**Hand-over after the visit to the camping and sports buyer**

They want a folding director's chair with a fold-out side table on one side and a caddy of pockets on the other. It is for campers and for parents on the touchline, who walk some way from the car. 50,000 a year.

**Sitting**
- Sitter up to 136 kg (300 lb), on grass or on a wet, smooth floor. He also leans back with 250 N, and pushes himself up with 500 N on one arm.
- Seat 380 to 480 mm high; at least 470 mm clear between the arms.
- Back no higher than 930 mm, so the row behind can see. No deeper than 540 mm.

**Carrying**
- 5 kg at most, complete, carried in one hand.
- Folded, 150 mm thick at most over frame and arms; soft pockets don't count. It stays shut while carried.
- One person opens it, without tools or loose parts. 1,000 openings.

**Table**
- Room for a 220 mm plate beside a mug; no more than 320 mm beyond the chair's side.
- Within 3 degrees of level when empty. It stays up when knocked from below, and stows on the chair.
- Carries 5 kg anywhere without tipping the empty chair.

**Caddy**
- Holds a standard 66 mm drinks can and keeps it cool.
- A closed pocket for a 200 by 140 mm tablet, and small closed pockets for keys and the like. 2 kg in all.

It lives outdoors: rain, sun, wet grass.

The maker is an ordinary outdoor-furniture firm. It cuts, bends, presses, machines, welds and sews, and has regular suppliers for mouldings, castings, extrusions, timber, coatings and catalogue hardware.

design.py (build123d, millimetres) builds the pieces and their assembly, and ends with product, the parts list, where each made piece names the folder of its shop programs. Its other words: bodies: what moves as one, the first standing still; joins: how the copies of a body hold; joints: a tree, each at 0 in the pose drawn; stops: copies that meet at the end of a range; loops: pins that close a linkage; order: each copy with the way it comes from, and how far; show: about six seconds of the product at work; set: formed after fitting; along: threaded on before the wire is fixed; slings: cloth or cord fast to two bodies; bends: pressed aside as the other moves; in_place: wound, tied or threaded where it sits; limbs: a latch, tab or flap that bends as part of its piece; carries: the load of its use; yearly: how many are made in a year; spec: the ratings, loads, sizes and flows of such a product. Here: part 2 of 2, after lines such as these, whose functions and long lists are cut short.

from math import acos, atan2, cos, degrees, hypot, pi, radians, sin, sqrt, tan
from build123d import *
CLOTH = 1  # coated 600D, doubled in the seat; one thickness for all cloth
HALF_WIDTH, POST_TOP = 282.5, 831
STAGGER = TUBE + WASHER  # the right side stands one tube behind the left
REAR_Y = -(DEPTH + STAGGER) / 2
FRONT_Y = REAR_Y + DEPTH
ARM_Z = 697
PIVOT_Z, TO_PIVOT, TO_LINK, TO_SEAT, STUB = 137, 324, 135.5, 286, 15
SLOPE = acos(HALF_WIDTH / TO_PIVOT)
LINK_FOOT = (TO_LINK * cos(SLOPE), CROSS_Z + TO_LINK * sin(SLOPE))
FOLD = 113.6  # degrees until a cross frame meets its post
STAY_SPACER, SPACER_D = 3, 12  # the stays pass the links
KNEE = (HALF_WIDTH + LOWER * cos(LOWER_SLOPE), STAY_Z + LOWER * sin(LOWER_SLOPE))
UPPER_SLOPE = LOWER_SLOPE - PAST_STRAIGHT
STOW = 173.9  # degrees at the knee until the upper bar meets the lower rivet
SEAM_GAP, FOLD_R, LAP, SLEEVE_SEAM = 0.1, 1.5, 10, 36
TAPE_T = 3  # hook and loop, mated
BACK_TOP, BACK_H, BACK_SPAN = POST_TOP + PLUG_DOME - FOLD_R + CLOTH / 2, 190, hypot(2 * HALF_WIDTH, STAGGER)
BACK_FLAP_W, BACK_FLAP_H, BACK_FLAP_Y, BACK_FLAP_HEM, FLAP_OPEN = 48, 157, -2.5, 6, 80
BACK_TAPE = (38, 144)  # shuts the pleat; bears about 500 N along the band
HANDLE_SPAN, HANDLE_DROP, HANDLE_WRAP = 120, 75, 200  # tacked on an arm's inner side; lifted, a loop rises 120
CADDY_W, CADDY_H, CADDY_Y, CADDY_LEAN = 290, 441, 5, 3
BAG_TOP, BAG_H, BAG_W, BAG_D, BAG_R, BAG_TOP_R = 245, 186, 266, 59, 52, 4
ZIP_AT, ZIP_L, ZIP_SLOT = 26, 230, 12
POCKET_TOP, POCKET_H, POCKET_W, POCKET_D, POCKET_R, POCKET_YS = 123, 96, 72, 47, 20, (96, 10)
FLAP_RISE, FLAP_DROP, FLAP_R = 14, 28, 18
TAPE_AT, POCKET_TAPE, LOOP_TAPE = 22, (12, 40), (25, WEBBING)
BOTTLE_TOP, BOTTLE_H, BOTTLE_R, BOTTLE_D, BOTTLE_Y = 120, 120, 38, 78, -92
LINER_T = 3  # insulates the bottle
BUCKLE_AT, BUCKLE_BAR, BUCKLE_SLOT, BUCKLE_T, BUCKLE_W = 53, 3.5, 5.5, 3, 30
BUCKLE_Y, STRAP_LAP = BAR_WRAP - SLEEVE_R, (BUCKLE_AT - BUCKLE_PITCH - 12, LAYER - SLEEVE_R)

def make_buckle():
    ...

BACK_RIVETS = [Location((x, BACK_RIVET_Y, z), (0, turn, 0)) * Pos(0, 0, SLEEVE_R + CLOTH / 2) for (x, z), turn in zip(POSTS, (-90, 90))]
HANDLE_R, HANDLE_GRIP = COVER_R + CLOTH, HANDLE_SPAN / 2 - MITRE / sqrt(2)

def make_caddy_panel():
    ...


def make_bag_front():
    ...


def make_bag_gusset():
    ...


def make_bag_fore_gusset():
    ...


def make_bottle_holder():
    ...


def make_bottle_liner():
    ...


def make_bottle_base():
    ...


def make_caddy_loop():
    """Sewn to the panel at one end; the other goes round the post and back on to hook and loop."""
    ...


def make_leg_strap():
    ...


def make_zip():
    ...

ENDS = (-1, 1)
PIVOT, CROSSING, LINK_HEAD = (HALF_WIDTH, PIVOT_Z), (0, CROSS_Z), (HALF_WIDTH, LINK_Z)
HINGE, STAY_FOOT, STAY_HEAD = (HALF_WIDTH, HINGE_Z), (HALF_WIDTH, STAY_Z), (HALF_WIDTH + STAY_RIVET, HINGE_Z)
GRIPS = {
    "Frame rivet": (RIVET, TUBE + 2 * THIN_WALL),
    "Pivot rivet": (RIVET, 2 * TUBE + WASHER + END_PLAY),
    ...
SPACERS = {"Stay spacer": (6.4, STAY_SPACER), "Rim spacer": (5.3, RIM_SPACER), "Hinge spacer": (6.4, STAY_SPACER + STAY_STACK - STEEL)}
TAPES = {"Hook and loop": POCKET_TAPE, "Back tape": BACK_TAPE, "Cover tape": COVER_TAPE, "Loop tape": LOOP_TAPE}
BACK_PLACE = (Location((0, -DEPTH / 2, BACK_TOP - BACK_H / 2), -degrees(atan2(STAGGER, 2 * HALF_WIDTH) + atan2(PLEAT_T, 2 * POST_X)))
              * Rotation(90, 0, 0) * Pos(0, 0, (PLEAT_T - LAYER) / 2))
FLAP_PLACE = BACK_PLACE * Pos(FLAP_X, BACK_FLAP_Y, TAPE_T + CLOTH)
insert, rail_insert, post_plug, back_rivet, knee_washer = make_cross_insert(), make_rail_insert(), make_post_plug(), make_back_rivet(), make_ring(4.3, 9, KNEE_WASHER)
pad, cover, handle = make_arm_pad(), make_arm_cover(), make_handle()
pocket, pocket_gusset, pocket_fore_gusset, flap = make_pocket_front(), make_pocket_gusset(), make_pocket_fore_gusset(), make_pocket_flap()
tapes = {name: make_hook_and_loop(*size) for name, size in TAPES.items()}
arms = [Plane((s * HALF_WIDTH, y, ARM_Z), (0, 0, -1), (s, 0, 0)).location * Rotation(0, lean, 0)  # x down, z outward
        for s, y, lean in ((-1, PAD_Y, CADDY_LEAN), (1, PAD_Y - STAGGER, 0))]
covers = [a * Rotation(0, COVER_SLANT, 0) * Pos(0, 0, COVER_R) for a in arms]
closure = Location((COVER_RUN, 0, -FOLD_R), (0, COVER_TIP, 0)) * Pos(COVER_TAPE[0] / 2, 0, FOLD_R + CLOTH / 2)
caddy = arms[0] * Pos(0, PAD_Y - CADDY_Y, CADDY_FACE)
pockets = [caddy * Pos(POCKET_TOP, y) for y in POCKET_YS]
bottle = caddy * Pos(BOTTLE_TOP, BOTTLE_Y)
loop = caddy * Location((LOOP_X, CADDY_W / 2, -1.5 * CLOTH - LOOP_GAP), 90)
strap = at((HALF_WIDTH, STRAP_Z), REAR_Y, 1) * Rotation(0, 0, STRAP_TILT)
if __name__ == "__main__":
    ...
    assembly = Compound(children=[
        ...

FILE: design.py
        FLAP_PLACE * Pos(-FOLD_R - BACK_TAPE[0] / 2, 0, -TAPE_T - CLOTH / 2) * tapes["Back tape"],  # Back tape-1
        *[BACK_PLACE * place * back_rivet for place in BACK_RIVETS],  # Back rivet
        *[a * Rotation(90, 0, 0) * pad for a in arms],  # Arm pad
        *[c * cover for c in covers],  # Arm cover
        *[c * closure * tapes["Cover tape"] for c in covers],  # Cover tape
        *[a * Location((HANDLE_DROP, 0, HANDLE_R + 2 * FOLD_R), 90) * handle for a in arms],  # Handle

        caddy * Pos(0, 0, -CLOTH / 2) * make_caddy_panel(),  # Caddy panel-1
        caddy * Pos(BAG_TOP + BAG_TOP_R, 0, BAG_D - CLOTH / 2) * make_bag_front(),  # Bag front-1
        caddy * Location((BAG_TOP, (BAG_W - CLOTH) / 2, 0), (90, 0, 0)) * make_bag_gusset(),  # Bag gusset-1
        caddy * Location((BAG_TOP, (CLOTH - BAG_W) / 2, 0), (90, 0, 0)) * make_bag_fore_gusset(),  # Bag fore gusset-1
        caddy * Pos(BAG_TOP + BAG_TOP_R + ZIP_AT, 0, BAG_D - CLOTH) * make_zip(),  # Zip-1
        *[p * Pos(0, 0, POCKET_D - CLOTH / 2) * pocket for p in pockets],  # Pocket front
        *[p * Location((0, (POCKET_W - CLOTH) / 2, 0), (90, 0, 0)) * pocket_gusset for p in pockets],  # Pocket gusset
        *[p * Location((0, (CLOTH - POCKET_W) / 2, 0), (90, 0, 0)) * pocket_fore_gusset for p in pockets],  # Pocket fore gusset
        *[p * Location((FLAP_R - FLAP_RISE, 0, POCKET_D + TAPE_T + CLOTH / 2), 180) * flap for p in pockets],  # Pocket flap
        *[p * Pos(TAPE_AT, 0, POCKET_D) * tapes["Hook and loop"] for p in pockets],  # Hook and loop
        bottle * Location((BOTTLE_H / 2, 0, BOTTLE_D - CLOTH / 2), 90) * make_bottle_holder(),  # Bottle holder-1
        bottle * Location((BOTTLE_H / 2 - 2, 0, BOTTLE_D - CLOTH - LINER_T / 2), 90) * make_bottle_liner(),  # Bottle liner-1
        bottle * Plane.YZ.offset(BOTTLE_H - CLOTH / 2).location * Rotation(0, 180, 0) * make_bottle_base(),  # Bottle base-1
        loop * make_caddy_loop(),  # Caddy loop-1
        loop * Pos(-LOOP_TAPE[0] / 2, 0, CLOTH / 2) * tapes["Loop tape"],  # Loop tape-1
        strap * Pos(STRAP_LAP[0], 0, STRAP_LAP[1]) * make_leg_strap(),  # Leg strap-1
        strap * Pos(BUCKLE_AT, 0, BUCKLE_Y) * make_buckle(),  # Buckle-1
    ])


def copies(name, *numbers):
    return [f"{name}-{n}" for n in numbers]


def made(material, finish, *names, **more):
    return {name: {"folder": name.lower().replace(" ", "_"), "material": material, "finish": finish, **more} for name in names}


def hinge(name, on, moves, point, y=0, **more):
    return {"name": name, "type": "hinge", "on": on, "moves": moves, "at": [point[0], y, point[1]], "axis": [0, 1, 0], **more}


def pin(first, second, point, y=0):
    return {"between": [first, second], "at": [point[0], y, point[1]], "axis": [0, 1, 0]}


def mirrored(point):
    return -point[0], point[1]


def put(names, way, travel=60):
    return {"put": names, "from": way, "travel": travel}


def both_ends(name, rear=1, front=2):
    return put(copies(name, rear), REAR), put(copies(name, front), FRONT)


def frame_rivets(n):
    """Of side n: at the rail's rear end, at its front end and at the arm's end."""
    return [copies("Frame rivet", first, first + 1) for first in (4 * n - 3, 4 * n - 1, 2 * n + 7)]


def side_frame(side, n, pad):
    rear, front, upper = frame_rivets(n)
    return {"group": f"{side} side", "steps": [
        {"put": [f"{side} arm-1"]}, {"put": [f"Arm pad-{pad}"], "along": f"{side} arm-1"},
        put([f"Lower rail-{n}"], REAR), put([f"{side} post-1"], REAR), put(rear + upper, REAR), put(front, FRONT)]}


def cover_group(n, *more):
    return {"group": f"cover {n}", "steps": [{"put": [f"Arm cover-{n}"]}, put([f"Cover tape-{n}"], FRONT, 300), put([f"Handle-{n}"], FRONT, 300), *more]}


REAR, FRONT, UP, DOWN, LEFTWARD, RIGHTWARD = [0, -1, 0], [0, 1, 0], [0, 0, 1], [0, 0, -1], [-1, 0, 0], [1, 0, 0]
DOWN_LEG = [[e * cos(SLOPE), 0, -sin(SLOPE)] for e in ENDS]
UP_CADDY = [-sin(radians(CADDY_LEAN)), 0, cos(radians(CADDY_LEAN))]
POUCHES = ["Bag front-1", "Bottle holder-1", *copies("Pocket front", 1, 2)]
POUCH_ENDS = [("Bag gusset-1", "Bag front-1"), ("Bag fore gusset-1", "Bag front-1"), ("Bottle base-1", "Bottle holder-1"),
              *[(f"{name}-{n}", f"Pocket front-{n}") for name in ("Pocket gusset", "Pocket fore gusset") for n in (1, 2)]]
ON_PANEL = [*POUCHES, *[end for end, _ in POUCH_ENDS], *copies("Pocket flap", 1, 2), "Caddy loop-1"]
CADDY = ["Caddy panel-1", *ON_PANEL, "Zip-1", "Bottle liner-1", "Loop tape-1", *copies("Hook and loop", 1, 2)]

product = {
    "name": "Folding director's chair with side table and caddy",
    "yearly": 50000,
    "pieces": {
        **made("aluminium 6061-T6", "aluminium", "Right post", "Left post", "Right arm", "Left arm", "Lower rail", "Cross frame", "Cross insert", "Rail insert"),
        **made("aluminium 6063-T6", "aluminium", "Table rim"),
        **made("aluminium 5052-H32", "aluminium", "Edge bar"),
        **made("structural steel S355", "zinc steel", "Link", "Bracket"),
        **made("steel DC01", "zinc steel", "Lower stay", "Rear upper stay", "Front upper stay"),
        **made("MDF", "#cbc7e0 paint", "Table panel"),  # moisture-resistant and melamine-faced
        **made("TPE", "#6a6a6a plastic", "Foot", "Plug", "Post plug"),
        **made("ASA", "#a8a8a8 plastic", "Button", set=True),
        **made("acetal (POM)", "black plastic", "Buckle"),
        **made("foam", "dark grey foam", "Arm pad", "Bottle liner"),
        **made("fabric", "black fabric", "Seat", "Back", "Back flap", "Arm cover", "Caddy panel", "Bag front", "Bag gusset", "Bag fore gusset",
               "Pocket front", "Pocket gusset", "Pocket fore gusset", "Pocket flap", "Bottle holder", "Bottle base"),
        **made("fabric", "black fabric", "Handle", "Leg strap", "Caddy loop"),  # woven webbing
        **{name: {"bought": f"semi-tubular truss-head {'shoulder ' * len(shoulder)}rivet {d} x {round(grip + 0.6 * d)}",
                  "material": "cold-heading steel C10C", "finish": "zinc steel", "set": True} for name, (d, grip, *shoulder) in GRIPS.items()},
        **{name: {"bought": f"nylon spacer {bore} x {SPACER_D} x {length}", "material": "PA6", "finish": "white plastic"} for name, (bore, length) in SPACERS.items()},
        "Washer": {"bought": "NYLON M6"},
        "Small washer": {"bought": "NYLON M5"},
        "Wave washer": {"bought": "DIN137 M5"},
        "Knee washer": {"bought": "ISO7089 M4"},
        "Back rivet": {"bought": "large-flange blind rivet 3.2 x 6", "material": "aluminium 5052-H32", "finish": "aluminium", "set": True},
        "Zip": {"bought": f"closed-end coil zip no. 5, {ZIP_L} long", "material": "fabric", "finish": "black plastic"},
        **{name: {"bought": f"hook-and-loop tape, mated pair, {length} x {width}", "material": "fabric", "finish": "black fabric"}
           for name, (length, width) in TAPES.items()},
    },
    "bodies": {
        "right side": ["Right post-1", "Right arm-1", "Lower rail-1"],
        "left side": ["Left post-1", "Left arm-1", "Lower rail-2", *sum(frame_rivets(2), []), "Pivot rivet-5", "Washer-5",
                      *copies("Link rivet", 5, 7), *copies("Washer", 11, 13), *copies("Foot", 3, 4), "Post plug-2", "Back rivet-1",
                      "Arm pad-1", "Arm cover-1", "Cover tape-1", "Handle-1", *CADDY],
        "rear cross": ["Cross frame-1", "Cross insert-1", "Rail insert-1", *copies("Pivot rivet", 1, 3), *copies("Link rivet", 2, 4),
                       *copies("Washer", 1, 3, 8, 10), *copies("Plug", 1, 2)],
        "front cross": ["Cross frame-2", "Cross insert-2", "Rail insert-2", *copies("Pivot rivet", 4, 6), *copies("Link rivet", 6, 8),
                        *copies("Washer", 4, 6, 12, 14), *copies("Plug", 3, 4)],
        **{f"link {n}": [f"Link-{n}"] for n in (1, 2, 3, 4)},
        "table": ["Table rim-1", "Table panel-1", "Edge bar-1",
                  *[c for name in ("Bracket", "Rim spacer", "Edge rivet", "Bracket rivet", "Rim rivet") for c in copies(name, 1, 2)]],
        "lower stays": [c for name in ("Lower stay", "Knee rivet", "Small washer", "Wave washer", "Knee washer") for c in copies(name, 1, 2)],
        "upper stays": ["Rear upper stay-1", "Front upper stay-1", *copies("Button", 1, 2)],
    },
    "joins": [
        *[[f"Foot-{n}", leg, "press"] for n, leg in enumerate(("Right post-1", "Right arm-1", "Left post-1", "Left arm-1"), 1)],
        *[[f"Plug-{n}", tube, "press"] for n, tube in enumerate(copies("Cross frame", 1, 1, 2, 2), 1)],
        ["Post plug-1", "Right post-1", "press"], ["Post plug-2", "Left post-1", "press"],
        ["Button-1", "Rear upper stay-1", "stake"], ["Button-2", "Front upper stay-1", "stake"],
        *[[rivet, piece, "stake"] for n, side in ((1, "Right"), (2, "Left"))
          for pair, piece in zip(frame_rivets(n), (*copies("Lower rail", n, n), f"{side} arm-1")) for rivet in pair],
        *[[f"Knee rivet-{n}", f"Knee washer-{n}", "stake"] for n in (1, 2)], ["Back rivet-1", "Left post-1", "stake"], ["Back rivet-2", "Right post-1", "stake"],
        *[[f"{name}-{n}", piece, "stake"] for name, piece in (("Edge rivet", "Edge bar-1"), ("Bracket rivet", "Table rim-1")) for n in (1, 2)],
        ["Arm pad-1", "Left arm-1", "press"], ["Arm pad-2", "Right arm-1", "press"], ["Caddy panel-1", "Arm cover-1", "sew"],
        *[[f"Arm cover-{n}", f"Arm pad-{n}", "press"] for n in (1, 2)],  # drawn tight round the foam and closed by its tape
        *[[f"{name}-{n}", f"Arm cover-{n}", "sew"] for name in ("Handle", "Cover tape") for n in (1, 2)],
        *[[c, "Caddy panel-1", "sew"] for c in ON_PANEL], *[[*pair, "sew"] for pair in POUCH_ENDS],
        ["Zip-1", "Bag front-1", "sew"], ["Bottle liner-1", "Bottle holder-1", "sew"], ["Loop tape-1", "Caddy loop-1", "sew"],
        *[[f"Hook and loop-{n}", f"Pocket front-{n}", "sew"] for n in (1, 2)],
        ["Back flap-1", "Back-1", "sew"], ["Back tape-1", "Back flap-1", "sew"],
        ["Buckle-1", "Leg strap-1", "sew"], ["Leg strap-1", "Lower rail-1", "tie"],
    ],

    "joints": [
        hinge("right pivot", "right side", "front cross", PIVOT),
        hinge("fold", "front cross", "rear cross", CROSSING, range=[-FOLD, 0], lifted=True, after={"knee": -STOW, "flap": FLAP_OPEN}),
        hinge("left pivot", "rear cross", "left side", mirrored(PIVOT)),
        hinge("link 1", "right side", "link 1", LINK_HEAD, REAR_Y),
        hinge("link 2", "right side", "link 2", LINK_HEAD, FRONT_Y),
        hinge("link 3", "left side", "link 3", mirrored(LINK_HEAD), -REAR_Y),
        hinge("link 4", "left side", "link 4", mirrored(LINK_HEAD), -FRONT_Y),
        hinge("table", "right side", "table", HINGE),
        hinge("stay foot", "right side", "lower stays", STAY_FOOT),
        hinge("knee", "lower stays", "upper stays", KNEE, range=[-STOW, 0], holds_by=["Wave washer-1", "Rear upper stay-1"]),  # and by the dimple
    ],
    "loops": [
        pin("link 1", "rear cross", LINK_FOOT, REAR_Y), pin("link 2", "rear cross", LINK_FOOT, FRONT_Y),
        pin("link 3", "front cross", mirrored(LINK_FOOT), -REAR_Y), pin("link 4", "front cross", mirrored(LINK_FOOT), -FRONT_Y),
        pin("upper stays", "table", STAY_HEAD),
    ],
    "stops": [
        {"joint": "knee", "at": 0, "between": ["Rear upper stay-1", "Lower stay-1"]},
        {"joint": "knee", "at": -STOW, "between": ["Rear upper stay-1", "Stay rivet-1"]},
        {"joint": "fold", "at": -FOLD, "between": ["Cross frame-1", "Right post-1"]},
    ],

    # The flap is peeled open before folding, and pressed shut on the drawn band after opening
    "limbs": [{"name": "flap", "of": "Back flap-1", "box": [[-2 * BACK_FLAP_W, -BACK_H, -2 * TAPE_T], [0, BACK_H, TAPE_T]],
               "at": list(FLAP_PLACE.position), "axis": UP, "range": [0, FLAP_OPEN], "with": ["Back tape-1"]}],
    "bends": [["Back-1", "Cross frame-1"], ["Back-1", "Cross frame-2"], ["Back flap-1", "Cross frame-1"], ["flap", "Cross frame-1"]],  # the rising seat rails push the slack band aside
    "slings": [["Seat-1", "rear cross", "front cross"], ["Back-1", "right side", "left side"]],  # each sleeve is sewn shut at its lap
    "order": [
        {"group": "caddy", "steps": [
            {"put": ["Caddy panel-1"]}, put(["Zip-1"], LEFTWARD), put(POUCHES, LEFTWARD, 90), put(["Bag gusset-1"], REAR), put(["Bag fore gusset-1"], FRONT),
            put([*copies("Pocket gusset", 1, 2), *copies("Pocket fore gusset", 1, 2), "Bottle base-1"], UP_CADDY, 130), put(["Bottle liner-1"], UP_CADDY, 130),
            put(copies("Hook and loop", 1, 2), LEFTWARD), put(copies("Pocket flap", 1, 2), LEFTWARD),
            put(["Caddy loop-1"], RIGHTWARD), put(["Loop tape-1"], UP_CADDY)]},
        cover_group(1, put(["@caddy"], FRONT, 400)), cover_group(2),
        {"group": "back", "steps": [{"put": ["Back-1"]}, put(["Back tape-1"], REAR), put(["Back flap-1"], REAR)]},
        side_frame("Right", 1, 2), side_frame("Left", 2, 1),
        {"group": "table", "steps": [
            {"put": ["Table rim-1"]}, put(["Table panel-1"], LEFTWARD, 280), put(["Edge bar-1"], LEFTWARD),
            *both_ends("Bracket"), *both_ends("Edge rivet"), *both_ends("Bracket rivet"),
            *both_ends("Rim spacer"), put(["Rear upper stay-1"], REAR), put(["Front upper stay-1"], FRONT), *both_ends("Rim rivet"),
            *both_ends("Small washer"), *both_ends("Lower stay"), put(copies("Wave washer", 1, 2), DOWN), put(copies("Knee washer", 1, 2), DOWN), *both_ends("Knee rivet"),
            put(copies("Button", 1, 2), [sin(UPPER_SLOPE), 0, -cos(UPPER_SLOPE)], 20)]},
        {"put": ["Cross frame-1"]}, {"put": ["Rail insert-1"], "along": "Cross frame-1"}, {"put": ["Seat-1"], "along": "Cross frame-1"},
        {"put": ["Cross frame-2"], "along": "Seat-1"}, {"put": ["Rail insert-2"], "along": "Cross frame-2"},  # the rails' tubes are slid in beforehand, between the bends
        put(["Cross insert-1"], DOWN_LEG[0], TO_PIVOT + TO_SEAT), put(["Cross insert-2"], DOWN_LEG[1], TO_PIVOT + TO_SEAT),
        put(copies("Washer", 1, 4), DOWN), *both_ends("Pivot rivet", 1, 4),
        put(["@Right side"], RIGHTWARD), put(["@Left side"], LEFTWARD), put(copies("Washer", 2, 3, 5, 6), UP, 30),
        put(copies("Pivot rivet", 2, 3), REAR), put(copies("Pivot rivet", 5, 6), FRONT),
        put(copies("Washer", 7, 8, 9, 10), RIGHTWARD, 220), put(copies("Link", 1, 2), RIGHTWARD, 220),
        put(copies("Washer", 11, 12, 13, 14), LEFTWARD, 220), put(copies("Link", 3, 4), LEFTWARD, 220),
        put(copies("Link rivet", 1, 2, 7, 8), REAR), put(copies("Link rivet", 3, 4, 5, 6), FRONT),
        put([*copies("Hinge spacer", 1, 2), *copies("Stay spacer", 1, 2)], RIGHTWARD), put(["@table"], RIGHTWARD),
        *both_ends("Hinge rivet"), *both_ends("Stay rivet"),
        put(copies("Foot", 1, 2, 3, 4), DOWN, 20), put(copies("Post plug", 1, 2), UP, 20),
        put(copies("Plug", 1, 2), DOWN_LEG[0], 20), put(copies("Plug", 3, 4), DOWN_LEG[1], 20),
        put(["@back"], UP, 200), put(["Back rivet-1"], LEFTWARD, 20), put(["Back rivet-2"], RIGHTWARD, 20),
        *[{"put": [f"@cover {n}"], "in_place": "wound"} for n in (1, 2)],  # sewn beforehand; wrapped round arm and post, and closed by their tapes
        {"put": ["Leg strap-1"], "in_place": "tied"}, {"put": ["Buckle-1"], "along": "Leg strap-1"},  # the buckle is sewn on beforehand
    ],
    "show": [{"move": {"knee": -STOW, "flap": FLAP_OPEN}, "seconds": 1.2}, {"move": {"fold": -FOLD}, "seconds": 1.8},
             {"move": {"fold": 0}, "seconds": 1.8}, {"move": {"knee": 0, "flap": 0}, "seconds": 1.2}],
    "carries": [{"on": ["Seat-1"], "newtons": 1335}, {"on": ["Table panel-1"], "newtons": 50}],
    "spec": {"size": [None, 499, 838], "grams": 4840,
             # 250 N on the back: the band pulls each post 125 rearward and twice as hard inward
             "loads": [*[{"on": f"{side} post-1", "newtons": 280, "way": [-2 * s, -1, 0], "at": [s * HALF_WIDTH, y, BACK_TOP - BACK_H / 2]}
                         for side, s, y in (("Right", 1, REAR_Y), ("Left", -1, REAR_Y + STAGGER))],
                       {"on": "Right arm-1", "newtons": 500, "way": DOWN, "at": [HALF_WIDTH, 0, ARM_Z]}]},
}
